**Background**

We sell robotics kits online to schools, universities and hobbyists. Customers who want to write navigation code now build their own vehicle first, and many give up there. We want a ready-made, programmable round mobile robot base that drives out of its box and carries the customer's own sensors, computer or arm.

**Goals**

- Carry 9 kg on top at 0.4 m/s or more on level indoor floors.
- Turn round on the spot in a passage 400 mm wide. Height at most 105 mm, bare mass at most 3.3 kg.
- Run 2.5 hours at an average draw of 10 W.
- Notice obstacles ahead, a touch on the left or right front, a stair edge, and being lifted off the floor.
- Hold at least 1 litre of the customer's electronics inside, up to 0.5 kg of the 9.
- Run the customer's code on board, with a wireless link.

**Constraints**

- 20,000 a year. Made and boxed for about 120 dollars, to sell at about 300.
- It travels by parcel and must survive a 0.8 m drop in its carton. Returned robots are repaired and resold, so the battery and each drive must come out with one screwdriver.
- Our accessory plates have M3 holes on a 12 mm square pitch.
- Our dock has two contacts 76 mm apart, which touch the underside 62 mm behind the foremost edge. It gives 20.5 V at 1.25 A and sends 38 kHz infrared beams.
- Outlets for accessories: USB-C, 5 V at 3 A, and battery voltage at 2 A.
- Dry rooms, 5 to 40 °C. Any lithium battery must pass UN 38.3.
- The maker is a consumer-appliance firm with its own machining, plastics, sheet metal, printing and assembly departments, and the usual suppliers of castings, electronics, fasteners, rubber, springs and textiles.

# The design

**Nine kilograms on a small circle**

I allow 2.9 kg for the robot, so with its payload it weighs 11.9 kg, or 117 N. Rolling resistance of 3 % and an acceleration of 0.5 m/s² take 3.5 + 6 = 9.5 N.

A round body that turns about its own centre needs no more room than its own circle. Four driven wheels, 100 mm apart fore and aft, would have to scrub sideways: 0.6 × 117 N × 0.05 m = 3.5 N m. Two motors of the size I choose below give 2 × 0.35 / 0.036 × 0.1175 = 2.3 N m running, so every turn would draw on their peak. I take two wheels on the middle line, 235 mm apart, and a caster ahead of them. A second caster behind would hold up the tail, but on an uneven floor it could take the weight off the drive wheels.

The caster touches the floor 118 mm ahead of the axle when it trails. With the load centred 30 mm ahead of the axle, the wheels carry 88/118 of it, 43.5 N each, and the caster 30 N. The largest radius is 175.3 mm, so the robot turns in 351 mm.

The 9 kg rest on a faceplate of 3 mm polycarbonate with 3.5 mm holes on the 12 mm pitch. Held only at its rim, even an unpierced disc of 138 mm radius would sag about 5.6 mm under 90 N spread evenly. The buttons below have 0.4 mm to their switches. Twelve ribs therefore carry the plate down to the top cover and the chassis deck. Four headed studs lock it with a twist of 3.4 degrees, and a set screw secures it.

**Drives that drop and come out**

Each wheel needs 9.5 / 2 × 0.036 = 0.17 N m. The most it can use is where the loaded tyre slips: 43.5 × 0.6 × 0.036 = 0.94 N m. A bought 12 V motor of 385 size gives 0.007 N m running and 0.02 at its peak. Four spur stages of 63.6 to 1, at 80 %, make 0.35 and 1 N m of that. At 122 rpm a 72 mm tyre runs at 0.46 m/s.

Bought metal gearmotors would save me the gear moulds. They cost several times a bare motor, though, and two are needed. At 40,000 of each gear a year and 120 dollars a robot, I mould my own, acetal and nylon in turn; the middle three turn on hardened steel pins. The output gear carries 1000 / 18 = 56 N on a tooth 6.5 mm wide, about 24 MPa by the Lewis formula with a form factor of 0.35. Acetal yields at about 65, and the running torque gives only 9.

A fixed axle would be cheaper, but it can't tell that the robot has been lifted. So the wheel sits on a trailing arm 55 mm long, which drops 30 mm and trips a microswitch. The motor lies in a barrel on the pivot line, and the barrel is the arm's inner pivot. A tension spring of 9.5 N pulls at 24 mm, 230 N mm. The bare robot's weight gives over 500 N mm, so it rides on its upper stop. With full payload that stop takes (43.5 × 54.4 − 230) / 34.5 = 62 N at rest. Tyres that skid in braking, 26 N each and 28 mm below the pivot, add 26 × 28 / 34.5 = 21 N. That makes under 4 MPa on its end face, and ABS yields at about 40.

The middle of the inner bearing is only 0.5 mm from the tyre's middle, so the axle hardly bends. A sideways skid loads each bearing with another 26 × 36 / 8 = 117 N; a 686 stands several hundred at rest.

Arm, motor, gears, switch and spring form one module in its own housing. It plugs into the chassis with a small card, so nobody has to thread a harness during a repair.

**Feeling the room**

Infrared alone can miss a dark chair leg, so the front half of the body is a floating bumper with 4 mm of travel. Two sprung levers push it forward, and each has a flag in a light barrier. One signal means a hit on that side, both a frontal one. At 0.46 m/s the loaded robot holds 0.5 × 11.9 × 0.46² = 1.26 J, and the springs take about 0.01 J of it. Ribs on the chassis stop the bumper at the end of its travel, in use as in a dropped parcel.

Seven infrared pairs look out through a dark window in the bumper, and four look down at the floor behind the rim. A turret at the nose sees the dock's beams from all round, those from behind only through the translucent faceplate, and a second receiver behind a slit steers straight onto it.

**Power and wiring**

Three 18650 cells of 1.8 Ah hold 19.4 Wh, which is 1.9 hours. Four hold 25.9 Wh, or 2.6 hours, and their 14.4 V suits the motors. They lie ahead of the axle in a welded, flame-retardant case that fits its pocket only one way.

The main board lies under the buttons. An adapter board over the cargo bay holds the Linux computer with its radios and the two outlets, whose leads go down through a window in the deck or up through a slot in the faceplate. Harnesses run along the front rim from keyed sockets, with slack at the bumper. The wheel leads bend in a loop at the arm's pivot.

**Moulds, presses and bought parts**

At 20,000 a year a mould of 20,000 dollars adds one dollar to a robot in its first year. A printed chassis of this size would use up much of the 120. So the plastic pieces, apart from cut films, are injection moulded:

- Chassis, arms and bumper are PC-ABS for toughness. The battery pocket, wheel wells and cargo bay all open downward, so the chassis needs no slides.
- Top and bottom covers, drawer, rear wall and module housings are ABS, mostly 2 to 3 mm thick.
- Light ring and buttons are polycarbonate like the faceplate, so that they can be welded to it.
- TPU tyres are moulded over nylon hubs.

Axles and the caster's stem are cold headed. Contacts, straps and the board shield are stamped, and the cells' insulation is die cut. Motors, bearings, pins, cells, switches, light barriers and screws are bought.

**Building it and opening it again**

The chassis takes its contacts, sensors and boards from above, then the rear wall and the top cover. The bumper is lowered on, the turret's lead is plugged in through a small hatch, and a strip screwed on below keeps the bumper down. Wheel modules, battery, bottom cover and caster go in from below. The drawer and the faceplate come last.

For repair, four screws free the bottom cover and the battery, and three more free a wheel module. All take the same screwdriver.

**Check against the brief**

- Payload 9 kg: to be tested. Arm stop, wheel bearings and the output gear's teeth hold by the sums; its press fit, the other gears, faceplate, top cover and caster aren't worked out, and must be before release. The load's centre must lie about 30 mm ahead of the axle. Over the plate's middle, the whole balances only 2.9 × 30 / 11.9 = 7 mm ahead, and the tail may dip at a start, by about 2 degrees until the bottom cover grounds. So a ring 6 mm across, moulded 0.4 mm deep into the faceplate 30 mm ahead of its middle, marks where the load's centre belongs. Before release, the instructions must show it too.
- Speed: met, 0.46 m/s against 0.4; 0.17 N m needed against 0.35.
- Passage and height: met, 351 and 92 mm of the 400 and 105 allowed.
- Mass: 2.9 kg by estimate; to be weighed.
- Run time: 2.6 hours by the cells' rated capacity. That leaves only 4 % in hand, which cold or ageing uses up. So cells of the same size but higher capacity must go in, and the run is to be tested, also at 5 °C.
- Sensing of obstacles, touch, edges and lifting: provided for; ranges to be tested.
- Space inside: met, about 1.2 litres. The 0.5 kg is to be tested, since the bottom cover sags about 1 mm under it.
- Customer's code and wireless link: provided for by the computer on the adapter board; to be tested.
- Parcel drop and UN 38.3: to be tested.
- Rooms of 5 to 40 °C: not shown; the heat of motors and charger and the plastics' creep at 40 °C must be worked out.
- Repair with one screwdriver: met.
- Accessory pitch and the places of the dock contacts: met, 12 mm, and 76 mm apart, 62 mm behind the nose. The charging plates lie 2 mm above the cover's underside, so docking is to be tested, with charging at 1.2 of the dock's 1.25 A and homing on its 38 kHz beams.
- Outlets: laid out for their currents, to be tested, also with both at full load for long.
- Cost: not costed; quotes must be held against the 120 dollars first. Moulded gears, a chassis mould without slides and parts shared left and right serve it.

Some weak spots stay open. The tail is 131.5 mm behind the axle and 4.5 mm up, so it grounds where a ramp steeper than about 2 degrees begins. At full travel and full yaw together the bumper's end comes within 0.1 mm of the rear wall and may touch it, so it must be cut back. The caster needs a floor friction of roughly 0.11 to swivel. The gear case has no shaft seal. Some upright rib joints in the chassis are still sharp, which the drop test may show; they must be rounded. A payload that draws more than about 18 W drains the battery even on the dock. There is no emergency stop; the power button and the drop switches halt the drives. Whether that will do under a customer's arm is a question for the buyer, whose answer isn't in yet.

design.py (build123d, millimetres) builds the pieces and their assembly, and ends with product, the parts list, where each made piece names the folder of its shop programs. Its other words: bodies: what moves as one, the first standing still; joins: how the copies of a body hold; joints: a tree, each at 0 in the pose drawn; stops: copies that meet at the end of a range; couples: gears, screws, belts and cables; followers: pushed along until they touch; rolls: how it runs on the floor; springs: their two ends; cables: drawn only; order: each copy with the way it comes from, and how far; show: about six seconds of the product at work; along: threaded on before the wire is fixed; limbs: a latch, tab or flap that bends as part of its piece; carries: the load of its use; yearly: how many are made in a year; spec: the ratings, loads, sizes and flows of such a product; drives: what moves each axis; tools: tool points with their payload. Part 1 of 4:

FILE: design.py
"""The front is toward -y, the robot's left toward +x, the origin on the floor under the axle."""

import math
from functools import cache

from build123d import *


SIDES = (1, -1)  # left, right
WALL = 2.5
DRAFT = 1
DEEP_DRAFT = 0.7  # on deep wells and tubes
SHUT_OFF = 3.5  # on the edges of openings at which a mould's halves shut on each other
WALL_ROUND, RIB_ROUND = 1.2, 0.5  # in the inside corners of walls, and at the roots of ribs
PLAY = 0.2  # between mouldings that move on each other
SPRUE_HOLE, CHASSIS_SPRUE, COVER_SPRUE = 5, (0, -23), (0, -41)  # where large mouldings have their sprue drilled out

# Thread-forming screws for plastics: thread, pilot, clearance hole, boss, head
BIG_D, BIG_PILOT, BIG_CLEAR, BIG_BOSS, BIG_HEAD, BIG_HEAD_H = 2.9, 2.3, 3.3, 6.4, 5.5, 2.4
SMALL_D, SMALL_PILOT, SMALL_CLEAR, SMALL_BOSS, SMALL_HEAD = 2.2, 1.7, 2.5, 5, 4.2
BIG_DEPTH = 8.8
SMALL_DEPTH = 5.6

# Faceplate
HEIGHT = 92
PLATE_T = 3
PLATE_FLAT_R, PLATE_R = 136.5, 146.8
PLATE_EDGE_Z = HEIGHT - (PLATE_R - PLATE_FLAT_R)
GRID, GRID_HOLE, GRID_R = 12, 3.5, 133  # payload grid for M3 screws
RECESS_Y, RECESS_HALF, RECESS_R, RECESS_Z, RECESS_SLOPE = -70, 27, 33, 83.7, 28
RECESS_UNDER = RECESS_Z - 2
NOTCH_Y, NOTCH_R, NOTCH_SLOPE = -149.5, 19.3, 39.5
SLOT_R, SLOT_W, SLOT_ANGLE = 125.3, 14, 10
TAB_ANGLE, TAB_R, TAB_HALF, TAB_Z = 51, 148.8, 15, 89.6
GRIP_FIRST, GRIP_PITCH, GRIP_Z, GRIP_RIBS = 8, 1.4, 87.2, (4, 6, 7, 7, 6, 4)  # the height that each rib spans
MARK_ANGLE = 10
LOAD_Y, LOAD_MARK_D, LOAD_MARK_W, LOAD_MARK_H = -30, 6, 0.8, 0.4  # a sunk ring where the payload's centre belongs
BADGE_D, BADGE_T = 24, 0.3
STUDS = [(141, side * TAB_ANGLE) for side in SIDES] + [(135, side * 118) for side in SIDES]  # radius, bearing
STUD_D, STUD_GAP, KEYHOLE_W, KEYHOLE_D = 6, 0.3, 6.8, 9.8
PROPS = [(98, -30), (62, 68)]  # ribs that carry the payload down to the top cover
KEY_PROPS, DECK_PROPS = [(56, -42), (40, -90)], [(42, -18), (42, 30)]  # ribs that keep it off the buttons
PROP_L, PROP_T = 14, 2
TWIST = 3.4
LOCK_Y = 8 * GRID
CATCH_XS, CATCH_Y, CATCH = (-2.5 * GRID, 2.5 * GRID), 7.5 * GRID, (2, 6)  # ribs that click over the top cover's detents
CLICK_L, CLICK_W, CLICK_H, CLICK_AHEAD = 26, 10, 1.8, 2.5  # tongue and ridge of those detents

# Buttons
POWER_D, RING_D, USER_D, USER_X = 35.5, 42.5, 13.5, 35.5
USER_FRAME_D, USER_FRAME_W, FLEXURE_T = 26.5, 1.2, 1
RING_FOOT_Z = 72.6
RING_PEGS = [(side * 22, end * 19.5) for side in SIDES for end in SIDES]
USER_PEGS = [(0, 12.3), (-12.3, 0), (0, -12.3), (11.4, 0)]
DOT_D, DOT_H = 2, 0.4  # one mould gives both user buttons the same dot to feel
TONGUE_W, TONGUE_ROOT, WELD_PAD_W, WELD_PAD_L = 8, 24.5, 12, 5
LEDGE_R, LEDGE_Z, LEDGE_TILT = 16.3, 77.5, 2  # the light ring's stop under the power button's rim
BUTTON_PEG_D, BUTTON_PEGS = 1.6, [(side * 3.5, TONGUE_ROOT + WELD_PAD_L / 2) for side in SIDES]
TACT_H, KEY_GAP, KEY_STROKE, USER_ROOT = 7.3, 0.35, 0.25, 8.2

# Bumper
RIM_Z = 22  # lower edge of bumper and rear wall
BUMPER_R, BUMPER_LEAN, BUMPER_WALL = 175.3, 1.75, 3
FLANK_ANGLE, FLANK_R = 68, 92
BUMPER_END_Y = -3
CROWN = [(148, 88.8), (162, 83.2), (178, 72.5)]  # radius, height
LIP_R = 152.3
BAND_Z0, BAND_Z1, BAND_ANGLE, BAND_CORNER, BAND_T = 44.5, 72.5, 75, 10, 1.8
BAND_GATE, GATE_ROOM, GATE_LIP = (10, 0.8), 1, 0.9  # the band's gate, the room round its vestige and the lip that hides it
APERTURES, APERTURE_Z0, APERTURE_Z1 = [(-142, -81), (-74, 74), (81, 142)], 50, 65
TURRET_Y, TURRET_D, TURRET_CAP_T = -151.3, 18.5, 1.2
PEDESTAL_D, PEDESTAL_Z, PEDESTAL_FLOOR, PEDESTAL_WAIST, PEDESTAL_BLEND = 21.6, 86, 78, 83, 6
TURRET_SCREW_X, TURRET_WIRE_Y, TURRET_PLUG = 5.4, 6.1, (6.8, 3.9)  # the slot passes a three-way JST ZH plug
FOCUS_Z, DOME_R, RECEIVER_PITCH, MIRROR_TOP, MIRROR_R = 82.2, 2, 1.27, 90, 6.2  # the receiver's dome and the pit that mirrors onto it
STRIP_T, STRIP_W = 2.5, 10.8
STRIP_ANGLES = [side * a for side in SIDES for a in (8, 22, 40, 52, 68)]
STRIP_SEAT_Z, STRIP_BOSS_Z, STRIP_BOSS_TOP = 21.6, 23.2, 33.6
END_KEY, END_KEY_H, END_KEY_ANGLE, END_KEY_INSET = (8, 1.2), 1.2, 86, 2.3  # keys under the bumper that hold the strip's ends flush
PAD_ANGLES, PAD_EAR_R = (30, 68), 158.5
BUMP_TRAVEL, BUMP_YAW = 4, 1.2
NOSE_STOPS, FLANK_STOP, STOP_T, STOP_Z = (-13, 0, 13), 78, 2.4, 35  # ribs on the chassis that take a knock
GUIDE_R, GUIDE_ANGLE, GUIDE_D, GUIDE_BACK = 154, 30, 4.5, 1.4  # posts in the strip's slotted arms

# Rear wall and cargo drawer
REAR_R, REAR_LEAN, REAR_START_Y = 165, 2, 4.5
REAR_WALL, REAR_INNER_LEAN = 2.6, 3.1  # at the rim; the core shuts on the cavity at this lean
REAR_SHOULDER_Z, REAR_LIP_Z, REAR_BEVEL = 79, 83.5, 2
REAR_TABS = [(140, side * a) for side in SIDES for a in (128, 143)]
REAR_PEG, REAR_PEGS = (1.6, 2.8), [(159, side * a) for side in SIDES for a in (96, 135)]
BAY_HALF, BAY_Y, BAY_Z, BAY_END_Y = 72, -31, 61, 141
DRAWER_FLOOR_Z, DRAWER_WALL, RUNNER_X = 10, 2.3, 66
DRAWER_PULL, DRAWER_CABLE_WAY = (50, 13), (96, 16)  # notches in its rear and front wall
DETENT_Y, DETENT_L, DETENT_W, DETENT_CATCH, DETENT_TIP_Z, DETENT_RAMP = -20, 28, 12, 1.5, 7.7, 42

# Top cover
COVER_Z = 76
COVER_T = 3
COVER_TOP = COVER_Z + COVER_T
COVER_R = 156
HATCH_R, HATCH_Y0, HATCH_Y1, HATCH_SWEEP = 85, -33, 60, 4.5
GROOVE_R, GROOVE_X, GROOVE_Y0, GROOVE_Y1, GROOVE_W, GROOVE_H = 99.75, 65, -85, 128, 2.5, 0.8
SEAM_Y, SEAM_W, SEAM_H = 82, 1, 0.4
COVER_HOLES, COVER_HOLE = [(side * 97.5, -17.5) for side in SIDES], 6
COVER_WINDOWS = [(119, 154, 8, 14), (116, -138.5, 8, 14)] + [(149.5, side * 15, 10, 4) for side in SIDES]  # radius, bearing, width, length
COVER_SCREWS, COUNTERBORE_D, COUNTERBORE_H = [(side * x, y) for side in SIDES for x, y in ((84, -44), (33, 67))], 8, 1.2
FRONT_SCREW, TURRET_STEP_R, TURRET_STEP_H = (0, -111), 14.5, 0.5
FINGER_WAY, TURRET_HATCH, TURRET_HATCH_T = (-19, 19, -143, -117.5), (-21.5, 21.5, -145.5, -105), 1.5  # over the turret's socket
INSERT_Z, INSERT_L, LOCK_L = 88.5, 4, 8
SPIGOTS, SPIGOT_R, SPIGOT_H = [(26, 20), (90, 40), (166, 16)], 143.8, 1.1  # bearing and arc of the ribs that lead the faceplate on, 0.5 clear of its rim

# Chassis and bottom cover
CLEARANCE = 4.5
FLOOR_Z = CLEARANCE + WALL
FLOOR_TOP = FLOOR_Z + WALL
FLOOR_R, SKIRT_R, FLANGE_R, REAR_FLANGE_R = 134, 143, 158, 161.6
FLANGE_Z = 22.3
FLANGE_TOP = FLANGE_Z + WALL
FENCE_R, FENCE_Z, FENCE_ANGLE = 155.7, 46, 62
POCKET_HALF, POCKET_Y, POCKET_HALF_W, POCKET_Z = 71.5, -55.7, 22, 31.6
WELL_X0, WELL_X1, WELL_Y0, WELL_Y1, WELL_Z = 94.8, 149, -75, 42, 73.5
MOTOR_ROOM_X, MOTOR_ROOM_Y, MOTOR_ROOM_Z = 74.4, -6, 48
WELL_RIBS = (-30, 15)  # y of the ribs that steer a module toward its socket
EAR_Z = 16
EARS = [(89.5, 5), (89.5, 30), (101, -80.5)]
DECK_Y, DECK_RIB_Z, DECK_WINDOW = 75, 71, (-45, 45, 39, 58)
TUB_R, TUB_Z = 148.5, 73  # inner wall of the rear quarters
BULKHEADS = [((72.5, y), (94, y), COVER_Z) for y in (-4.5, 16)] + [((72.5, y), (x, y), 70) for x, y in ((137, 62), (107, 86), (81, 112))] + [((110, 43), (110, 83), 69)]
FLOOR_RIBS = [((14, -79), (14, -108)), ((48.5, -79), (48.5, -127)), ((84, -76.5), (84, -108))]
DECK_RIBS = [((41.5, y), (73, y)) for y in (-28, -8, 16, 36)] + [((42, -28.6), (42, 36.6))]
BOTTOM_SCREWS = [(side * x, y) for side in SIDES for x, y in ((26, -92), (90, 74))]
DIMPLE_D, DIMPLE_H, DIMPLE_PLAY = 10.6, 2.7, 0.8  # dimples and screws have this play for the scatter of two mouldings over 200
PAD_X, PAD_Y, PAD_W, PAD_L, PAD_T, PAD_LEG, PAD_LEG_W = 38, -113, 16, 20, 0.5, 11, 6  # charging plates
PAD_LEG_Y, PAD_FACE_L, PAD_CORNER = PAD_L / 2 - 0.5, 15.5, 0.6
PAD_BLADE, PAD_BARB = 4.8, 6.6  # each leg ends as a 4.8 x 0.5 quick-connect blade, DIN 46244
FLOW_X, FLOW_Y, FLOW_Z, FLOW_SCREW = 64, -98, 17, 9.5
SPEAKER_X, SPEAKER_Y, SPEAKER_D, FOAM_T, FOAM_W = -64, -98, 28, 1, 3

# Boards
BOARD_Z, BOARD_T = 68, 1.6
BOARD_TOP = BOARD_Z + BOARD_T
MAIN_HALF, MAIN_Y0, MAIN_Y1 = 68, -103, -35
MAIN_SCREWS = [(side * x, y) for side in SIDES for x, y in ((56, -44), (40, -90))] + [(0, -58)]
LED_R = (POWER_D + RING_D) / 4
ADAPTER_W, ADAPTER_L, ADAPTER_Y = 62, 49, 10.5
ADAPTER_SCREWS = [(side * 27, ADAPTER_Y + end * 20.5) for side in SIDES for end in SIDES]
IR_L, IR_W, IR_PAIR, IR_SOCKET_H = 24, 9, 7, 3
HOMING_BOARD, HOMING_Z, HOMING_SCREW, HOMING_PEG = (-19, 5.5, -147.5, -131), 56, (-15, -143.5), (-6.5, -139.5)
HOMING_EYE_Y, TURRET_SOCKET, HOMING_SOCKET, ZH_H = -144, (0, -133.8), (-13, -136.6), 4.3
ZH_PITCH, PH_PITCH = 1.5, 2  # JST ZH and PH sockets
BOARD_PEG_D, BOARD_PEG_HOLE = 2, 2.1
ENCODER_D, ENCODER_HOLE, ENCODER_TAB_HOLE, ENCODER_PADS_R, ENCODER_PAD_PITCH = 26, 4, 2.2, 10.6, 15
TAIL_W, TAIL_NECK_R, TAIL_R, TAIL_HEAD_W, TAIL_TIE_R = 6, 19.8, 21.5, 8.4, 18.2  # the encoder board's tail, to which its leads are tied
MAIN_HOLE, ADAPTER_HOLE, BOARD_CORNER, IR_CORNER = 3.2, 2.7, 3, 0.5
PLUG_Z = BOARD_TOP + 2.4
FRONT_SOCKETS = {"cliff": 54, "obstacle": 23, "battery": -12, "homing": -26, "bumper": -38, "dock": -52}  # x along the main board's front edge
WHEEL_SOCKET_Y, SWITCH_SOCKET_Y, SIDE_SOCKET_Y, LINK_SOCKET_X = -69, -54, -86, -12
BATTERY_PITCH, BATTERY_PEG, BATTERY_PEG_D = 3, (FRONT_SOCKETS["battery"], MAIN_Y0 + 4.6), 3  # Molex Micro-Fit 3.0
HARNESS_R, HARNESS_NOSE_R, LEAD_D, WIRE_D, FINE_D, CORES_D = 129, 118.5, 1.5, 1.2, 0.7, 2.2
HARNESS_ZS = {"cliff": 53.5, "obstacle": 64, "bumper": 56, "dock": 48.8}
SHIELD_Z, SHIELD_T, SHIELD_FLANGE, FILM_T = BOARD_Z - BIG_DEPTH, 0.6, 10, 0.25
SHIELD_HOLE, FILM_HALF, FILM_HOLE = BIG_BOSS + 0.8, MAIN_HALF - 2, BIG_HEAD + 1
SHIELD_SCREWS = [(side * 14, -94) for side in SIDES]

# Sensors round the front
CLIFF_R, CLIFF_ANGLES = 148.6, [51.6, 16, -16, -51.6]
CLIFF_WALL, CLIFF_NOSE, CLIFF_TIP_Z, CLIFF_BOARD_Z = 1.2, 8, 20.3, 32
CLIFF_WEDGE, CLIFF_FIN = 29, (1.7, 8.4)  # a wedge of 29 degrees in PC turns a beam by 17.5
OBSTACLES = [(131, 44, 65), (144, 35, 38), (144, 21, 20), (144, 8.5, 3), (144, -14, -14), (144, -33, -34), (131, -44, -65)]  # radius, bearing, aim
OBSTACLE_Z, OBSTACLE_GATE, BAFFLE_L = 57.5, 23, 20
HOOD_R, HOOD_XS, HOOD_T = 165.5, (3.2, 11), 1.6  # walls each side of emitter and receiver, out to where the bumper's travel ends
SLIT_W, SLIT_Z0, SLIT_Z1 = 2.4, 55, 68  # through which the homing receiver looks straight ahead
SHELF_R, SHELF_T, SHELF_END_Y = 137, 2, -78.5
LEVER_R, LEVER_ANGLE, NOSE_ANGLE, FLAG_ANGLE = 149.5, 25, 33, 41
LEVER_Z, LEVER_T, LEVER_POST_Z, NOSE_R, NOSE_Z = 25.1, 3, 35, 3, 31
LEVER_EYE_R, LEVER_ANCHOR, LEVER_PEG_D, LEVER_SPRING_Z = 137.5, (135, 36.5), 2.4, 31.5
BARRIER_Z, BARRIER_SCREW, FLAG_W, LEVER_END_R = 42, 9.5, 2.8, 2.6

# Caster
CASTER_Y, CASTER_WELL_R = -125, 20.7
CASTER_TRAIL, ROLLER_D, ROLLER_W, ROLLER_PIN = 7, 18, 14, 3
ROLLER_ROOM_Z, FORK_TOP, FORK_BOSS = 19.2, 26.2, 9
STEM_D, STEM_TOP, STEM_COLLAR, STEM_GROOVE = 5, 59, (9, 1.2), (4, 54, 56.2)
THRUST_WASHER, THRUST_Z = (5.3, 10, 1), FORK_TOP + STEM_COLLAR[1]
CASTER_WELL_Z = THRUST_Z + THRUST_WASHER[2]
JOURNAL_TOP, JOURNAL_D, JOURNAL_RIB = 46, 9.4, 10  # the chassis' tube in which the stem turns
STEM_NECK = STEM_GROOVE[0] / 2 + 0.15, STEM_GROOVE[2] - 0.55  # the fingers drop in 0.55 before the stem is home

# Battery of four 18650 cells
CELL_D, CELL_L, CELL_PITCH = 18.6, 65, 20  # IEC 18650 at its largest diameter
CELL_SHOULDER, CELL_RING = 63.8, (8, 18.4, 0.3)
CELL_PAD, CELL_PAD_X, CELL_PAD_SQUEEZE = (30, 8, 1), 32.5, 0.3
DIVIDER_HALF, DIVIDER_T = 63, 1.3
PACK_L, PACK_W, PACK_H, PACK_WALL, PACK_LID, PACK_STEP = 142, 43, 24.4, 1.6, 4, 1.2
CELL_Z = PACK_WALL + CELL_PAD[2] - CELL_PAD_SQUEEZE + CELL_D / 2
PACK_ROUND, PACK_CORNER, PACK_KEY = 2, 3, 8  # one corner is rounder, so that the pack goes in one way only
GUARD_X0, GUARD_X1, GUARD_W, GUARD_T = -62, 30, 26, 1
LINER_L, LINER_W, LINER_T = 129.6, 34, 0.25
LINER_SLOTS = [(81, 6.2, (-9, 0))] + [(3, 7.4, (0, row * CELL_PITCH / 2)) for row in SIDES]  # for the board's parts, and for the tap straps
GUARD_Z = CELL_Z + CELL_D / 2 + LINER_T
STRAP_T, STRAP_W, STRAP_BEND = 0.3, 6, 0.5
ROW_END = CELL_L + STRAP_T
CONTACT_XS = (14, -14, -28)  # plus, minus, thermistor
CONTACT_Y, CONTACT_Z, CONTACT_W, CONTACT_T, CONTACT_SLOPE = -72, 39.7, 6, 0.4, 32
CONTACT_BEND, CONTACT_EYE, CONTACT_EYE_Y = 1.5, 1.6, -4.5

# Wheel modules. Their own axes: X rearward and Y up from the arm's pivot, Z outboard from the motor's face
TRACK, TYRE_D, TYRE_W, RIM_D, LUGS, LUG_H = 235, 72, 15, 63, 20, 2
ARM_L, PIVOT_Z, WHEEL_DROP = 55, 28, 30
ARM_RISE = math.degrees(math.asin((TYRE_D / 2 - PIVOT_Z) / ARM_L))
ARM_SWING = round(ARM_RISE + math.degrees(math.asin((WHEEL_DROP + PIVOT_Z - TYRE_D / 2) / ARM_L)), 1)
PIVOT_Y = -ARM_L * math.cos(math.radians(ARM_RISE))
TYRE_GAP = 1.5
FACE_X = (TRACK + TYRE_W) / 2 + TYRE_GAP
WHEEL_Z = -TYRE_GAP - TYRE_W / 2
STAGES = [(0.5, 15, 30, 0.25), (0.5, 12, 53, 0.3), (0.9, 15, 36, 0.3), (1, 12, 36, 0.35)]  # module, pinion, wheel, the pinion's shift: 63.6 to 1
BACKLASH, ROOT_ROUND = 0.2, 0.5  # of the module
MIDDLE_GEAR = (21.5, -2)  # along and across the arm
INNER_GEARS, OUTER_GEARS = (3, 6.5), (7, 13.5)  # the two planes of the train
GEAR_PIN, GEAR_PIN_L, GEAR_BORE, GEAR_END = 2.5, 15.8, 2.65, 13.7  # needle rollers are never longer than their name says
CASE_Z, CASE_WALL, SECOND_CASE_R, THIRD_CASE_R, AXLE_CASE_R = 16, 2, 16.4, 19.6, 21.4
CASE_SCREWS = [(-7.5, -5), (16, 19.5), (36.5, -14), (61, 22.5)]
CASE_SEAT_Z = 12.5
BARREL_D, BARREL_BORE, BARREL_L = 33.4, 28.1, 37
HORN_R, HORN_T, HORN_PEG_R, PEG_D = 34.5, 3, 26, 4.6
SPRING_Z, SPRING_ANCHOR, SPRING_ROOM = -23.5, (82, 16), 4
BEARING_BORE, BEARING_D, BEARING_W, BEARING_ZS = 6, 13, 5, (-11, -3)  # 686
AXLE_SEAT_D, AXLE_COLLAR_D, HUB_END = 5, 7.6, -23.5
AXLE_SHOULDER, AXLE_END = BEARING_ZS[0] - PLAY, HUB_END + 0.1  # the axle floats by PLAY; its screw squeezes the hub by 0.1
AXLE_WASHER, HUB_SCREW = (5.3, 10, 1), (2.5, 8)
HUB_GATE = (5, 0)  # a lug on the hub's boss, beside the washer
AXLE_TAP_L, AXLE_DRILL_D, AXLE_DRILL_L = 8, 2.05, 10
PIVOT_PIN, PIVOT_PIN_L, PIVOT_PIN_Z = 4, 10, 10
BOX_FRONT, BOX_REAR, BOX_TOP, BOX_WALL = -19.7, 95.2, 45.3, 2
BOX_Z0, BOX_Z1, BOX_EDGE, CUP_END = -30.5, 16.8, -5.5, -48
BOX_CORNER = 5
BOX_STEP = -15, -8.5  # y and z of the step on which the bottom wall ends
WAY_OUT, CROWN_HALF = (10.5, 92.7), 15  # the openings for the wheel and for the top of its tyre, at the lid
LID_SCREWS = [(BOX_FRONT + BOX_CORNER - 0.4, 21), (BOX_FRONT + BOX_CORNER, BOX_TOP - BOX_CORNER), (BOX_REAR - BOX_CORNER, BOX_TOP - BOX_CORNER)]
MOTOR_D, MOTOR_L, MOTOR_SHAFT, MOTOR_SHAFT_L, MOTOR_BOSS, MOTOR_SCREW, MOTOR_TAB = 27.7, 37.8, 2.3, 8, 10, 8, 9.1  # 385 can
ENCODER_Z, DISC_Z, DISC_D, DISC_T = -40.3, -43.7, 14, 3
CRADLE_W, CRADLE_END, CRADLE_ARC = 9.4, -42.5, 45  # the barrel's fork round the encoder board's tail, and the arc that it needs in the cup
SWITCH_T, SWITCH_PITCH, SWITCH_PINS, SWITCH_HINGE, SWITCH_REACH, SWITCH_LIFT, SWITCH_PRESS = 5.8, 6.5, 5.08, (-5.4, 5.3), 10.8, 12.5, 8.5
SWITCH_Z, SWITCH_SCREW_D, SWITCH_SCREW_L = -25.5, 1.8, 10

# Each module plugs in with a card, whose socket stands on the chassis
CARD_X, CARD_Y, CARD_W, CARD_Z0, CARD_Z1, CARD_PITCH = 87, -22, 12.4, 18, 53.5, 2.54
CARD_SCREW, CARD_PEGS, CARD_ROWS, TIE_Z = 37, (31.5, 42.5), (28.5, 26), 21.5
SOCKET_L, SOCKET_W, SOCKET_EARS, SOCKET_MOUTH_Z, SOCKET_Z, SOCKET_TOP, SOCKET_TAGS = 16.5, 9.4, 11.5, 46, 56.5, 59.5, (1.9, 63)
SOCKET_X, SOCKET_POST, SOCKET_FLOAT = CARD_X - BOARD_T / 2, 4.4, 0.5
SOCKET_POSTS = [(side * SOCKET_X, CARD_Y + end * SOCKET_EARS) for side in SIDES for end in SIDES]

# Tension springs: wire, outside, coils, free length inside the hooks
WHEEL_SPRING = (0.7, 7, 54, 50)  # 9.5 N with its initial tension: 230 N mm on the arm, against 520 from the bare robot's weight
LEVER_SPRING = (0.5, 5, 26, 21.5)  # 3 N with its initial tension


def sin(angle):
    return math.sin(math.radians(angle))


def cos(angle):
    return math.cos(math.radians(angle))


def lean(height, draft=DRAFT):
    return abs(height) * sin(draft) / cos(draft)


def polar(radius, bearing):
    """A place in plan; the bearing counts from the nose toward the robot's left."""
    return radius * sin(bearing), -radius * cos(bearing)


def swung(point, angle):
    return point[0] * cos(angle) - point[1] * sin(angle), point[0] * sin(angle) + point[1] * cos(angle)


def heading(a, b):
    return math.degrees(math.atan2(b[1] - a[1], b[0] - a[0]))


def apex(a, b, to_a, to_b):
    """The place at these distances from a and b, left of the line between them."""
    span = math.dist(a, b)
    dx, dy = swung((to_a, 0), heading(a, b) + math.degrees(math.acos((to_a**2 + span**2 - to_b**2) / (2 * to_a * span))))
    return a[0] + dx, a[1] + dy


def facing(radius, bearing, z=0, aim=None):
    """A frame on the rim: its x runs along the rim, its -y looks outward."""
    return Location((*polar(radius, bearing), z), (0, 0, bearing if aim is None else aim))


def outline(*corners):
    """A polygon; a corner with a third number is rounded by it."""
    with BuildSketch(mode=Mode.PRIVATE) as sketch:
        Polygon(*[c[:2] for c in corners], align=None)
        for x, y, radius in (c for c in corners if len(c) > 2 and c[2]):
            fillet(sketch.vertices().sort_by_distance((x, y, 0))[0], radius)
    return sketch.sketch


def rect(x0, x1, y0, y1, radius=0):
    (x0, x1), (y0, y1) = sorted((x0, x1)), sorted((y0, y1))
    return outline((x0, y0, radius), (x1, y0, radius), (x1, y1, radius), (x0, y1, radius))


def oblong(length, width, radius=0):
    return rect(-length / 2, length / 2, -width / 2, width / 2, radius)


def belt(*circles):
    """The outline drawn taut round circles (x, y, radius), listed anticlockwise."""
    on = lambda c, angle: (c[0] + c[2] * cos(angle), c[1] + c[2] * sin(angle))
    pairs = list(zip(circles, circles[1:] + circles[:1]))
    normals = [heading(a, b) - math.degrees(math.acos((a[2] - b[2]) / math.dist(a[:2], b[:2]))) for a, b in pairs]
    with BuildSketch(mode=Mode.PRIVATE) as sketch:
        with BuildLine():
            for (a, b), normal, following in zip(pairs, normals, normals[1:] + normals[:1]):
                Line(on(a, normal), on(b, normal))
                ThreePointArc(on(b, normal), on(b, normal + (following - normal) % 360 / 2), on(b, following))
        make_face()
    return sketch.sketch


def prism(sketch, z0, z1, draft=DRAFT):
    """The sketch at its full size at z0, drafted inward toward z1."""
    face = sketch.face()
    with BuildPart(mode=Mode.PRIVATE) as part:
        extrude(face if face.normal_at().Z > 0 else -face, abs(z1 - z0), taper=draft)
    return Pos(Z=z0) * (part.part if z1 > z0 else part.part.mirror(Plane.XY))


def basin(sketch, z0, z1, draft, radius):
    """A prism with rounded edges at z1, which leaves a pocket a fillet round its floor."""
    with BuildPart(mode=Mode.PRIVATE) as part:
        add(prism(sketch, z0, z1, draft))
        fillet(part.edges().group_by(Axis.Z)[-1 if z1 > z0 else 0], radius)
    return part.part


def rooted(wall, z, radius=RIB_ROUND):
    """A wall, rib or boss from a floor at that height on, with a fillet round its root."""
    box = wall.bounding_box()
    floor = slab(box.min.X - 5, box.max.X + 5, box.min.Y - 5, box.max.Y + 5, z, z - math.copysign(5, box.center().Z - z))
    with BuildPart(mode=Mode.PRIVATE) as part:
        add([wall, floor])
        fillet(part.faces().filter_by_position(Axis.Z, z - 0.01, z + 0.01).sort_by(SortBy.AREA)[-1].inner_wires().edges(), radius)
        add(floor, mode=Mode.SUBTRACT)
    return part.part


def turned(*corners, arc=360, bearing=0):
    """A section of (radius, z) corners revolved about z; a part arc is centred on the bearing."""
    with BuildPart(mode=Mode.PRIVATE) as part:
        revolve(Plane.XZ * outline(*corners), Axis.Z, arc)
    return Rot(Z=bearing - 90 - arc / 2 if arc < 360 else 90) * part.part


def post(at, z0, z1, d, draft=DRAFT):
    """A round boss or core pin of diameter d at z1, growing toward its root at z0."""
    return Pos(*at) * turned((0, z0), (d / 2 + lean(z1 - z0, draft), z0), (d / 2, z1), (0, z1))


def bore(at, z0, z1, d):
    return post(at, z0, z1, d, 0)


def pilot(at, mouth, floor, d, draft=0.6):
    """A cored pilot hole with a lead-in for a thread-forming screw."""
    way, taper = math.copysign(0.4, floor - mouth), lean(floor - mouth, draft) / 2
    return Pos(*at) * turned((0, mouth), (d / 2 + taper + 0.4, mouth), (d / 2 + taper, mouth + way), (d / 2 - taper, floor), (0, floor))


def seat(at, mouth, floor, d):
    """A straight hole with a lead-in, for a pin or shaft."""
    return pilot(at, mouth, floor, d, 0)


def rib(a, b, z0, z1, root):
    return Location(a, heading(a, b)) * prism(rect(0, math.dist(a, b), -root / 2, root / 2), z0, z1, 0.6)


def ring(r0, r1, z0, z1):
    return turned((r0, z0), (r1, z0), (r1, z1), (r0, z1))


def slab(x0, x1, y0, y1, z0, z1):
    return prism(rect(x0, x1, y0, y1), z0, z1, 0)


def across(sketch, x0, x1):
    """A side view (y, z) drawn out along x."""
    return Plane.YZ.location * prism(sketch, x0, x1, 0)


def folded(points, thickness, radius, width):
    """A strip bent along a centre line of (y, z) points, with that inside radius."""
    corners = {1: [], -1: []}
    ways = [heading(a, b) for a, b in zip(points, points[1:])]
    for point, before, after in zip(points, ways[:1] + ways, ways + ways[-1:]):
        turn = (after - before + 180) % 360 - 180
        for side in SIDES:
            dx, dy = swung((0, side * thickness / 2 / cos(turn / 2)), before + turn / 2)
            corners[side].append((point[0] + dx, point[1] + dy, (radius + thickness * (side * turn < 0)) * (turn != 0)))
    return across(outline(*corners[-1], *corners[1][::-1]), -width / 2, width / 2)


def mirrored(piece, plane):
    with BuildPart() as part:
        add(piece.mirror(plane))
    return part.part


# ---------------------------------------------------------------- faceplate and buttons


def plate_body(inset):
    """The faceplate as a solid dish, or with an inset the room under it."""
    top, foot, shift = HEIGHT - PLATE_T * bool(inset), COVER_TOP - inset, 0.4 * inset
    return turned((0, foot), (PLATE_R - inset + 0.1, foot), (PLATE_R - inset, PLATE_EDGE_Z - shift, 1.5), (PLATE_FLAT_R - shift, top, 2), (0, top))


def turret_notch(inset):
    """A funnel, whose lip is rounded into the faceplate's top."""
    radius, foot, lip = NOTCH_R + inset, PLATE_EDGE_Z - 0.4 * inset, HEIGHT - 0.1 - 0.4 * inset
    flare = radius + lean(lip - foot, NOTCH_SLOPE)
    return Pos(0, NOTCH_Y) * turned((0, 70), (radius - 0.2, 70), (radius, foot), (flare, lip, 2.5), (flare + 6, lip + 0.8), (0, lip + 0.8))


def recess(radius, floor, corner):
    radius += lean(2, RECESS_SLOPE)
    with BuildPart(mode=Mode.PRIVATE) as part:
        add(prism(belt((-RECESS_HALF, RECESS_Y, radius), (RECESS_HALF, RECESS_Y, radius)), HEIGHT + 2, floor, RECESS_SLOPE))
        fillet(part.edges().group_by(Axis.Z)[0], corner)
    return part.part


def arc_slot(radius, first, last, width):
    with BuildSketch(mode=Mode.PRIVATE) as sketch:
        SlotArc(Edge.make_three_point_arc(*[polar(radius, a) for a in (first, (first + last) / 2, last)]), width)
    return sketch.sketch


def cable_slot(width):
    return arc_slot(SLOT_R, 180 - SLOT_ANGLE, 180 + SLOT_ANGLE, width)


def thumb_tab(inset):
    half, front = TAB_HALF - inset, -TAB_R + inset
    plan = outline((-half, -134), (-half, front + 1, 3 - inset / 2), (half, front + 1, 3 - inset / 2), (half, -134))
    with BuildPart(mode=Mode.PRIVATE) as part:
        add(prism(plan, COVER_TOP - inset, TAB_Z - inset, 2))
        fillet(part.edges().group_by(Axis.Z)[-1], 1)
    return part.part


def on_slope(z0, z1, proud, arc, bearing):
    """A small rib that runs down the faceplate's sloping rim."""
    r0, r1 = (PLATE_FLAT_R + HEIGHT - z for z in (z0, z1))
    return turned((r0 - 0.6, z0 - 1.5 * proud), (r0 + proud + 0.05, z0 - 1.5 * proud), (r0 + proud, z0), (r1 + proud, z1), (r1 - 0.6, z1), arc=arc, bearing=bearing)


def grid_holes():
    """The payload grid, less the places taken by recess, badge, notch and slot."""
    places = [(i * GRID, j * GRID) for i in range(-11, 12) for j in range(-11, 12)]
    return [
        (x, y)
        for x, y in places
        if BADGE_D / 2 + GRID_HOLE < math.hypot(x, y) < GRID_R
        and math.hypot(max(abs(x) - RECESS_HALF, 0), y - RECESS_Y) > RECESS_R + 4
        and math.hypot(x, y - NOTCH_Y) > NOTCH_R + 12
        and not (y > SLOT_R - SLOT_W and abs(x) < 3 * GRID)
    ]


def make_faceplate():
    with BuildPart() as room:
        add(plate_body(WALL))
        add([turret_notch(WALL), recess(RECESS_R + 3, RECESS_UNDER, 3)], mode=Mode.SUBTRACT)
        add([Rot(Z=side * TAB_ANGLE) * thumb_tab(2.2) for side in SIDES])
    with BuildPart() as plate:
        add(plate_body(0))
        add([turret_notch(0), recess(RECESS_R, RECESS_Z, 2)], mode=Mode.SUBTRACT)
        fillet(plate.faces().sort_by(Axis.Z)[-1].inner_wires()[0].edges(), 1.5)
        add([Rot(Z=side * TAB_ANGLE) * thumb_tab(0) for side in SIDES])
        add([on_slope(GRIP_Z - span / 2, GRIP_Z + span / 2, 0.8, 0.5, side * TAB_ANGLE + end * (GRIP_FIRST + k * GRIP_PITCH)) for side in SIDES for end in SIDES for k, span in enumerate(GRIP_RIBS)])
        add([on_slope(83, 86.5, 0.8, 0.6, side * MARK_ANGLE) for side in SIDES])
        add(room.part, mode=Mode.SUBTRACT)
        add(prism(cable_slot(SLOT_W + 3.6), HEIGHT - 1, HEIGHT - 6))  # collar of the cable slot
        add(prism(cable_slot(SLOT_W + 0.2), HEIGHT + 1, HEIGHT - 7), mode=Mode.SUBTRACT)
        fillet(plate.faces().sort_by(Axis.Z)[-1].inner_wires().sort_by(Axis.Y)[-1].edges(), 1)
        add([post(polar(*stud), TAB_Z - 0.3, COVER_Z - STUD_GAP, STUD_D, DEEP_DRAFT) for stud in STUDS])
        add([pilot(polar(*stud), COVER_Z - STUD_GAP, COVER_Z + 9.3, BIG_PILOT) for stud in STUDS], mode=Mode.SUBTRACT)
        add([Pos(x, CATCH_Y) * prism(oblong(*CATCH), HEIGHT - 1, COVER_TOP + STUD_GAP) for x in CATCH_XS])
        for places, root, foot in ((PROPS + KEY_PROPS[:1], HEIGHT - 1, COVER_TOP), (KEY_PROPS[1:], RECESS_Z - 0.5, COVER_TOP), (DECK_PROPS, HEIGHT - 1, DECK_RIB_Z)):
            add([Pos(side * x, y) * prism(oblong(PROP_L, PROP_T), root, foot) for side in SIDES for x, y in places])
        add(bore((0, RECESS_Y), RECESS_UNDER, RECESS_Z, RING_D), mode=Mode.SUBTRACT)
        add([bore((side * USER_X, RECESS_Y), RECESS_UNDER, RECESS_Z, USER_D + 0.5) for side in SIDES], mode=Mode.SUBTRACT)
        add([bore((0, 0), HEIGHT - BADGE_T, HEIGHT, BADGE_D + PLAY), bore((0, 0), HEIGHT - PLATE_T, HEIGHT, SPRUE_HOLE)], mode=Mode.SUBTRACT)
        add(Pos(0, LOAD_Y) * ring(LOAD_MARK_D / 2 - LOAD_MARK_W, LOAD_MARK_D / 2, HEIGHT - LOAD_MARK_H, HEIGHT), mode=Mode.SUBTRACT)
        pegs = BUTTON_PEGS + RING_PEGS + [(side * (USER_X - x), y) for side in SIDES for x, y in USER_PEGS]
        add([bore((x, RECESS_Y + y), RECESS_UNDER - FLEXURE_T, RECESS_UNDER, BUTTON_PEG_D) for x, y in pegs])
        with Locations(*[(x, y, HEIGHT) for x, y in grid_holes()]):
            Hole(GRID_HOLE / 2, PLATE_T)
    return plate.part


def make_badge():
    with BuildPart() as badge:
        with BuildSketch():
            Circle(BADGE_D / 2)
        extrude(amount=BADGE_T)
    return badge.part


def ring_bore():
    """The light ring's bore, from its ledge's underside up."""
    return post((0, 0), RECESS_Z, LEDGE_Z, POWER_D + 0.6, 0.6)


def tongue_way():
    """The light ring's notch for the power button's tongue and pad"""
    return prism(rect(-WELD_PAD_W / 2 - 1.1, WELD_PAD_W / 2 + 1.1, 14, 25), RING_FOOT_Z, RECESS_UNDER, SHUT_OFF)


def make_light_ring():
    """A light guide that reaches down to the six lamps; its flange is welded under the faceplate.
    Its ledge falls away from the tongue's root, so that the power button's whole rim lands on it 0.2 after the switch has closed"""
    outer, inner, under = RING_D / 2 - 0.1, POWER_D / 2 + 0.3, RECESS_UNDER - FLEXURE_T
    ledge_top = Plane((0, TONGUE_ROOT, under - PLAY), z_dir=(0, -sin(LEDGE_TILT), cos(LEDGE_TILT)))
    with BuildPart() as guide:
        add(turned((inner + 0.2, RING_FOOT_Z), (outer - 0.2, RING_FOOT_Z), (outer, under), (outer + 0.8, under), (outer + 0.8, RECESS_UNDER), (outer, RECESS_UNDER), (outer, RECESS_Z), (LEDGE_R + 0.1, RECESS_Z), (LEDGE_R, LEDGE_Z), (inner + 0.1, LEDGE_Z)))
        add(ring_bore().split(ledge_top), mode=Mode.SUBTRACT)
        add([prism(belt((*swung((outer + 1, 0), heading((0, 0), at)), 4.5), (*at, 2.4)), under, RECESS_UNDER, 0) - bore((0, 0), under, RECESS_UNDER, 2 * outer) for at in RING_PEGS])
        add([bore(at, under, RECESS_UNDER, BUTTON_PEG_D + 0.1) for at in RING_PEGS], mode=Mode.SUBTRACT)
        add(tongue_way(), mode=Mode.SUBTRACT)
    return guide.part


def button_cap(d, stem):
    r, under, tip = d / 2, RECESS_UNDER - FLEXURE_T - PLAY, BOARD_TOP + TACT_H + KEY_GAP + 0.05
    return turned((0, tip), (stem / 2, tip), (stem / 2 + 0.1, RECESS_Z - 1.6), (r - 1.4, RECESS_Z - 1.6), (r - 1.3, under), (r, under), (r - 0.06, RECESS_Z, 0.4), (0, RECESS_Z))


def make_power_button():
    under = RECESS_UNDER - FLEXURE_T - PLAY
    with BuildPart() as button:
        add(button_cap(POWER_D, 3))
        add(slab(-TONGUE_W / 2, TONGUE_W / 2, POWER_D / 2 - 1, TONGUE_ROOT, under, under + FLEXURE_T))  # flexure
        add(slab(-WELD_PAD_W / 2, WELD_PAD_W / 2, TONGUE_ROOT, TONGUE_ROOT + WELD_PAD_L, under, RECESS_UNDER))  # weld pad
        add([bore(at, under, RECESS_UNDER, BUTTON_PEG_D + 0.1) for at in BUTTON_PEGS], mode=Mode.SUBTRACT)
    return button.part


def make_user_button():
    """The cap hangs on two flexures in a ring that is welded under the faceplate."""
    under, r = RECESS_UNDER - FLEXURE_T - PLAY, USER_D / 2
    with BuildPart() as button:
        add(button_cap(USER_D, 2.6))
        add([ring(USER_FRAME_D / 2 - USER_FRAME_W, USER_FRAME_D / 2, under, RECESS_UNDER)] + [bore(at, under, RECESS_UNDER, 4.4) for at in USER_PEGS])
        add(bore((USER_X, 0), under, RECESS_UNDER, 2 * USER_X - USER_FRAME_D - 0.1), mode=Mode.SUBTRACT)  # clears the light ring's flange
        add(turned((0, RECESS_Z - DOT_H), (DOT_D / 2 - DOT_H, RECESS_Z - DOT_H, DOT_H), (DOT_D / 2, RECESS_Z), (0, RECESS_Z)), mode=Mode.SUBTRACT)
        add([bore(at, under, RECESS_UNDER, BUTTON_PEG_D + 0.1) for at in USER_PEGS], mode=Mode.SUBTRACT)
        add([prism(outline((-1.5, end * (r - 0.9)), (1.5, end * (r - 0.9)), (1.5, end * (r + 1.6)), (-9.4, end * (r + 1.6)), (-10.3, end * (r + 0.5)), (-1.5, end * (r + 0.5))), under, under + FLEXURE_T, 0) for end in SIDES])
    return button.part


# ---------------------------------------------------------------- bumper

FLANK_CENTRE = polar(BUMPER_R - FLANK_R, FLANK_ANGLE)

def bumper_plan(inset):
    """The bumper's lower edge: an arc round the nose and two tighter flanks, drawn on past their ends."""
    on_flank = lambda side, bearing: (side * (FLANK_CENTRE[0] + polar(FLANK_R - inset, bearing)[0]), FLANK_CENTRE[1] + polar(FLANK_R - inset, bearing)[1])
    with BuildSketch(mode=Mode.PRIVATE) as sketch:
        with BuildLine():
            ThreePointArc(on_flank(-1, FLANK_ANGLE), (0, inset - BUMPER_R), on_flank(1, FLANK_ANGLE))
            for side in SIDES:
                ThreePointArc(*[on_flank(side, bearing) for bearing in (FLANK_ANGLE, 90, 120)])
            Line(on_flank(1, 120), on_flank(-1, 120))
        make_face()
    return sketch.sketch


@cache
def bumper_drum(inset):
    return prism(bumper_plan(inset), RIM_Z, HEIGHT, BUMPER_LEAN)


@cache
def bumper_body(inset):
    """The bumper as one solid, or with an inset the room inside it."""
    crown = [(r, z - 0.95 * inset) for r, z in CROWN]
    with BuildPart(mode=Mode.PRIVATE) as dome:
        with BuildSketch(Plane.XZ):
            with BuildLine():
                ThreePointArc(*crown)
                Polyline(crown[-1], (crown[-1][0], 0), (0, 0), (0, crown[0][1]), crown[0])
            make_face()
        revolve(axis=Axis.Z)
    with BuildPart(mode=Mode.PRIVATE) as body:
        add(bumper_drum(inset))
        add(Rot(Z=90) * dome.part, mode=Mode.INTERSECT)
        fillet([e for e in body.edges() if 70 < e.center().Z < 84 and e.center().Y < 0 and e.length > 60], inset / 2 if inset else 3.5)  # shoulder
    return body.part


def bumper_ends():
    """All that lies behind the bumper's ends, whose lip is cut back on a slant."""
    corners = [(210, BUMPER_END_Y), (160.5, BUMPER_END_Y), (140, BUMPER_END_Y - 15)]
    return prism(outline(*[(-x, y - lean(HEIGHT - RIM_Z, 0.6)) for x, y in corners], *[(x, y - lean(HEIGHT - RIM_Z, 0.6)) for x, y in corners[::-1]], (210, 60), (-210, 60)), HEIGHT, RIM_Z - 5, 0.6)


@cache
def window(gap):
    """The room of the infrared band, its edges splayed for the slide."""
    z0, z1 = BAND_Z0 + gap, BAND_Z1 - gap
    with BuildPart(mode=Mode.PRIVATE) as part:
        add(turned((165, z0 + 0.54), (180, z0 - 0.36), (180, z1 + 0.36), (165, z1 - 0.54), arc=2 * (BAND_ANGLE - gap / 3)))
        fillet([e for e in part.edges().filter_by(GeomType.LINE) if e.length < 16], BAND_CORNER - gap)
    return part.part


BAND_FOOT_R = BUMPER_R - lean(BAND_Z0 - RIM_Z, BUMPER_LEAN)


def gate_pocket():
    """It opens to the bumper's inside, under the middle of the window band"""
    half, front = BAND_GATE[0] / 2 + GATE_ROOM, BAND_FOOT_R - GATE_LIP
    return Plane.XZ.location * prism(rect(-half, half, BAND_Z0 - GATE_ROOM, BAND_Z0 + GATE_ROOM, 0.5), front, front - BUMPER_WALL, -SHUT_OFF)


def strip_place(bearing, inset=BUMPER_WALL + 3.4):
    """A frame that stands this far inside the bumper's lower edge."""
    if abs(bearing) <= FLANK_ANGLE:
        return facing(BUMPER_R - inset, bearing)
    normal = FLANK_ANGLE + (abs(bearing) - FLANK_ANGLE) * BUMPER_R / FLANK_R
    return Pos(math.copysign(FLANK_CENTRE[0], bearing), FLANK_CENTRE[1]) * facing(FLANK_R - inset, math.copysign(normal, bearing))


def boss_top(bearing):
    """The top of a screw boss falls rearward, the way its slide is drawn."""
    x, y, _ = strip_place(bearing).position
    return Plane((x, y, STRIP_BOSS_TOP), z_dir=(0, sin(3), cos(3)))


def strip_boss(bearing):
    boss = strip_place(bearing) * prism(outline((-SMALL_BOSS / 2, -4.5), (SMALL_BOSS / 2, -4.5), (SMALL_BOSS / 2, 2.6, 2.4), (-SMALL_BOSS / 2, 2.6, 2.4)), STRIP_BOSS_TOP + 1, STRIP_BOSS_Z)
    return boss.split(boss_top(bearing), Keep.BOTTOM)


def end_keys(room):
    """The keys, or with room round them their pockets in the strip."""
    length, width = END_KEY
    key = prism(oblong(length + 4 * room, width + 2 * room, 0.4 + room), RIM_Z, RIM_Z - END_KEY_H - room, 3)
    return [strip_place(side * END_KEY_ANGLE, END_KEY_INSET) * key for side in SIDES]


def pedestal_blends():
    """The webs that run the turret's pedestal into the bumper's lip."""
    turret, r = (0, TURRET_Y), PEDESTAL_D / 2
    x, y = apex((0, 0), turret, LIP_R - PEDESTAL_BLEND, r + PEDESTAL_BLEND)
    with BuildSketch(mode=Mode.PRIVATE) as sketch:
        Polygon(turret, (x, y), polar(LIP_R + 1.5, heading((0, 0), (x, y)) + 89.5), polar(LIP_R + 1.5, 0), align=None)
        with Locations((x, y)):
            Circle(PEDESTAL_BLEND + 0.05, mode=Mode.SUBTRACT)
    web = prism(sketch.sketch, PEDESTAL_WAIST, PEDESTAL_Z - 0.6, 0)
    return [web, web.mirror(Plane.YZ)]


def make_bumper():
    r, turret = PEDESTAL_D / 2, (0, TURRET_Y)
    with BuildPart() as bumper:
        add(bumper_body(0))
        add(turned((0, 80), (LIP_R, 80), (LIP_R + 0.1, 86.3), (LIP_R + 1.5, 87.7), (LIP_R + 1.5, HEIGHT), (0, HEIGHT)), mode=Mode.SUBTRACT)  # lip round the faceplate
        add([bumper_body(BUMPER_WALL), bumper_ends()], mode=Mode.SUBTRACT)
        add([window(0) - bumper_drum(BAND_T), gate_pocket()], mode=Mode.SUBTRACT)
        add([Plane.XZ.location * prism(rect(x0, x1, APERTURE_Z0, APERTURE_Z1, 2), 180, 80, DEEP_DRAFT) for x0, x1 in APERTURES], mode=Mode.SUBTRACT)
        add([strip_boss(a) for a in STRIP_ANGLES])
        add([strip_place(a) * pilot((0, 0), STRIP_BOSS_Z, STRIP_BOSS_Z + 8.5, SMALL_PILOT) for a in STRIP_ANGLES], mode=Mode.SUBTRACT)
        add(end_keys(0))
        add([facing(LIP_R + 3, side * a) * prism(oblong(2, 4.6), 84.2, COVER_TOP) for side in SIDES for a in PAD_ANGLES])  # pads that ride on the top cover
        add(Pos(*turret) * turned((0, COVER_Z), (r - 0.15, COVER_Z), (r, PEDESTAL_WAIST), (r - 0.05, PEDESTAL_Z, 0.6), (0, PEDESTAL_Z)))
        add(pedestal_blends())
        add(post(turret, HEIGHT, PEDESTAL_FLOOR, TURRET_D - 0.4), mode=Mode.SUBTRACT)
        add(prism(rect(-3.2, 3.2, 0.1 - FENCE_R, 2.7 - FENCE_R, 1), COVER_Z + 1, 71))  # peg that stops the bumper behind the sensor carrier
        add([slab(-2, 2, TURRET_Y + end * 2.6, TURRET_Y + end * 3.8, PEDESTAL_FLOOR, PEDESTAL_FLOOR + 2.5) for end in SIDES])  # seat of the receiver
        add([bore((side * TURRET_SCREW_X, TURRET_Y), COVER_Z, PEDESTAL_FLOOR, SMALL_CLEAR) for side in SIDES], mode=Mode.SUBTRACT)
        add(Pos(0, TURRET_Y + TURRET_WIRE_Y) * prism(oblong(*TURRET_PLUG, 0.5), COVER_Z, PEDESTAL_FLOOR, 0), mode=Mode.SUBTRACT)
    return bumper.part


def make_window_band():
    width, depth = BAND_GATE
    with BuildPart() as band:
        add(window(0.1))
        add(slab(-width / 2, width / 2, BAND_T - depth - BAND_FOOT_R, 0, BAND_Z0 + 0.05, BAND_Z0 + 1))  # land of the gate
        add(bumper_drum(0), mode=Mode.INTERSECT)
        add(bumper_drum(BAND_T), mode=Mode.SUBTRACT)
    return band.part


def make_bumper_strip():
    """It closes the bumper from below; its slotted arms lie under the chassis' flange and keep it from swinging out."""
    low = RIM_Z - STRIP_T
    with BuildPart() as strip:
        add(prism(bumper_plan(0), RIM_Z, low, 0))
        chamfer(strip.edges().group_by(Axis.Z)[0], 1.7)
        add([prism(bumper_plan(STRIP_W), RIM_Z, low, 0), slab(-200, 200, BUMPER_END_Y, 60, low, RIM_Z)], mode=Mode.SUBTRACT)
        for side in SIDES:
            x, y = polar(GUIDE_R, side * GUIDE_ANGLE)
            add(prism(belt((x + side * 1.5, y - 16, 5.2), (x, y + GUIDE_BACK, 5.2)), low, RIM_Z, 0))
            add(prism(belt((x, y - BUMP_TRAVEL, GUIDE_D / 2 + 0.6), (x, y + GUIDE_BACK, GUIDE_D / 2 + 0.6)), low, RIM_Z, 0), mode=Mode.SUBTRACT)
        with Locations(*[strip_place(a) for a in STRIP_ANGLES]):
            add(bore((0, 0), RIM_Z - 1, STRIP_BOSS_Z, 6.4))
            add([bore((0, 0), low, STRIP_SEAT_Z, SMALL_HEAD + 0.6), bore((0, 0), low, STRIP_BOSS_Z, SMALL_CLEAR)], mode=Mode.SUBTRACT)
        add(end_keys(0.15), mode=Mode.SUBTRACT)
    return strip.part


def make_turret_lens():
    """A solid drum of black, infrared-clear plastic. Level light from all round meets its parabolic pit from inside at 45 degrees or more,
    past the 39.5 at which PC mirrors totally, and is gathered on the receiver, which sits in a hollow about the focus."""
    r, top, under = TURRET_D / 2 - 0.25, HEIGHT - TURRET_CAP_T, PEDESTAL_Z - 0.3
    low, high = PEDESTAL_Z - FOCUS_Z, MIRROR_TOP - FOCUS_Z
    tip, brim = (0, PEDESTAL_Z), ((high**2 - low**2) / (2 * low), MIRROR_TOP)
    with BuildPart() as lens:
        with BuildSketch(Plane.YZ):
            with BuildLine():
                Bezier(tip, ((high - low) / 2, (PEDESTAL_Z + MIRROR_TOP) / 2), brim)
                Polyline(brim, (MIRROR_R, MIRROR_TOP), (MIRROR_R + 0.05, top), (r + 0.05, top), (r - 0.1, PEDESTAL_WAIST), (r - 1.4, PEDESTAL_WAIST), (r - 1.5, under), (DOME_R + 1.4, under), (DOME_R + 1.3, FOCUS_Z + 0.6), (0, FOCUS_Z + 0.6), tip)
            make_face()
        revolve(axis=Axis.Z)
        with Locations((0, 0, FOCUS_Z)):
            Sphere(DOME_R + 0.1, mode=Mode.SUBTRACT)
        add([post((side * TURRET_SCREW_X, 0), PEDESTAL_Z, PEDESTAL_FLOOR, 4.6) for side in SIDES])
        add([pilot((side * TURRET_SCREW_X, 0), PEDESTAL_FLOOR, PEDESTAL_Z, SMALL_PILOT) for side in SIDES], mode=Mode.SUBTRACT)
    return lens.part


def make_turret_cap():
    r = TURRET_D / 2
    with BuildPart() as cap:
        add(turned((0, 0), (MIRROR_R - 1.3, 0), (MIRROR_R - 1.25, -0.6), (MIRROR_R - 0.1, -0.6), (MIRROR_R - 0.05, 0), (r, 0), (r, TURRET_CAP_T, 0.4), (0, TURRET_CAP_T)))
    return cap.part


NOSE_REACH = BUMPER_R - BUMPER_WALL - lean(NOSE_Z - RIM_Z, BUMPER_LEAN) - NOSE_R
LEVER_PIVOT, LEVER_NOSE, LEVER_FLAG, LEVER_EYE = polar(LEVER_R, LEVER_ANGLE), polar(NOSE_REACH, NOSE_ANGLE), polar(LEVER_R, FLAG_ANGLE), polar(LEVER_EYE_R, LEVER_ANGLE)


def barrier_place(side, z):
    return Location((side * LEVER_FLAG[0], LEVER_FLAG[1], z), (0, 0, side * heading(LEVER_PIVOT, LEVER_FLAG)))


def make_left_bump_lever():
    """Its nose pushes the bumper out until its flag's arm meets a stop, and the flag leaves the light barrier when that side is hit"""
    top = LEVER_Z + LEVER_T
    with BuildPart() as lever:
        add([prism(belt((*LEVER_PIVOT, 4), (*end, r)), LEVER_Z, top, 0) for end, r in ((LEVER_NOSE, NOSE_R - 0.3), (LEVER_FLAG, LEVER_END_R), (LEVER_EYE, LEVER_END_R))])
        add([post(LEVER_PIVOT, LEVER_Z, LEVER_POST_Z - PLAY, 9), post(LEVER_NOSE, LEVER_Z, NOSE_Z, 2 * NOSE_R - 0.04), post(LEVER_EYE, top, LEVER_SPRING_Z + 3.5, LEVER_PEG_D)])
        add(barrier_place(1, 0) * prism(oblong(2, FLAG_W), top, BARRIER_Z - 4.2))
        add([post(LEVER_PIVOT, LEVER_Z, LEVER_POST_Z, BIG_BOSS - 0.5, 0.6), post(LEVER_NOSE, NOSE_Z, LEVER_Z + 1.6, 2.6)], mode=Mode.SUBTRACT)
    return lever.part


def make_right_bump_lever():
    return mirrored(make_left_bump_lever(), Plane.YZ)


# ---------------------------------------------------------------- body


def rear_radius(z):
    return REAR_R - lean(z - RIM_Z, REAR_LEAN)


def doorway():
    return prism(rect(-BAY_HALF, BAY_HALF, 100, 200, 0), FLOOR_Z, BAY_Z, DEEP_DRAFT)


def rear_ends():
    return prism(rect(-220, 220, -200, REAR_START_Y + lean(HEIGHT - RIM_Z, 0.6)), HEIGHT, RIM_Z - 5, 0.6)


def rear_bevel():
    """It breaks the outer edge of the rear wall's left end, and leans with the wall."""
    x, y = rear_radius(HEIGHT) - REAR_BEVEL, REAR_START_Y + lean(HEIGHT - RIM_Z, 0.6)
    return prism(outline((x - 15, y - 15), (x + 15, y - 15), (x + 15, y + 15)), HEIGHT, RIM_Z - 5, REAR_LEAN)


def rear_inside():
    """The section of the rear wall's inner face, from its lip down."""
    knee = REAR_SHOULDER_Z - 1.8
    lip = [(LIP_R - 0.15, COVER_Z + 0.3), (LIP_R + 1.8, COVER_Z + 0.3), (LIP_R + 2.05, REAR_LIP_Z - 3.4)]
    return [*lip, (REAR_R - REAR_WALL - lean(knee - RIM_Z, REAR_INNER_LEAN), knee, 1.5), (REAR_R - REAR_WALL, RIM_Z)]


def make_rear_wall():
    tab_z, shoulder = COVER_Z - WALL, rear_radius(REAR_SHOULDER_Z)
    with BuildPart() as wall:
        add(Rot(Z=180) * turned((REAR_R, RIM_Z, 1), (shoulder, REAR_SHOULDER_Z, 4), (LIP_R, REAR_LIP_Z, 1), *rear_inside()))
        add([rear_ends(), doorway(), rear_bevel(), rear_bevel().mirror(Plane.YZ)], mode=Mode.SUBTRACT)
        for radius, bearing in REAR_TABS:
            add(turned((LIP_R - 0.2, tab_z), (LIP_R + 1.7, tab_z), (LIP_R + 1.78, COVER_Z + 0.6), (LIP_R - 0.12, COVER_Z + 0.6), arc=5, bearing=bearing))
            add(facing(radius, bearing) * prism(outline((-6, radius - LIP_R - 0.8), (6, radius - LIP_R - 0.8), (4.5, 4.5, 3.5), (-4.5, 4.5, 3.5)), tab_z, COVER_Z, 0))
            add(bore(polar(radius, bearing), tab_z, COVER_Z, BIG_CLEAR), mode=Mode.SUBTRACT)
        for radius, bearing in REAR_PEGS:  # ribs that stand on the chassis' flange
            rib = facing(radius, bearing) * prism(rect(-1.4, 1.4, -7, 2.2), REAR_LIP_Z, FLANGE_TOP, 0.55)
            add(rib & turned((150, RIM_Z), (REAR_R - 1, RIM_Z), (shoulder - 1.2, REAR_SHOULDER_Z - 1), (150, REAR_LIP_Z - 0.6)))
            add(facing(radius, bearing) * prism(oblong(*REAR_PEG, 0.4), FLANGE_Z, FLANGE_TOP, 0))
    return wall.part


def hatch(inset):
    """The top cover's opening over the adapter board."""
    with BuildSketch(mode=Mode.PRIVATE) as sketch:
        Circle(HATCH_R - inset)
        front, rear, swept = HATCH_Y0 + inset, HATCH_Y1 - inset, lean(100, HATCH_SWEEP)
        add(outline((-100, front + swept), (0, front), (100, front + swept), (100, rear), (-100, rear)), mode=Mode.INTERSECT)
        fillet(sketch.vertices(), 8 - inset)
    return sketch.sketch


def cover_groove():
    """The left one of the two grooves that run round the hatch and on to the rear."""
    on_arc = lambda y: (math.sqrt(GROOVE_R**2 - y**2), y)
    knee = on_arc(GROOVE_X)[::-1]
    with BuildSketch(mode=Mode.PRIVATE) as sketch:
        SlotArc(Edge.make_three_point_arc(on_arc(GROOVE_Y0), on_arc(0), knee), GROOVE_W)
        add(belt((*knee, GROOVE_W / 2), (GROOVE_X, GROOVE_Y1, GROOVE_W / 2)))
    return prism(sketch.sketch, COVER_TOP, COVER_TOP - GROOVE_H, 0)


def keyhole_ramps():
    """Countersinks under the keyholes, on which the studs' washers ride in."""
    r = KEYHOLE_D / 2
    return [Pos(*swung(polar(*stud), TWIST)) * turned((0, COVER_Z), (r + 1.5, COVER_Z), (r, COVER_Z + 0.8), (0, COVER_Z + 0.8)) for stud in STUDS]


def latch_room():
    """A pocket in the top cover's underside, over the latch of the battery's plug"""
    return Pos(FRONT_SOCKETS["battery"], MAIN_Y0 - 2) * prism(oblong(7, 18, 1), COVER_Z, COVER_Z + 1.5, 3)
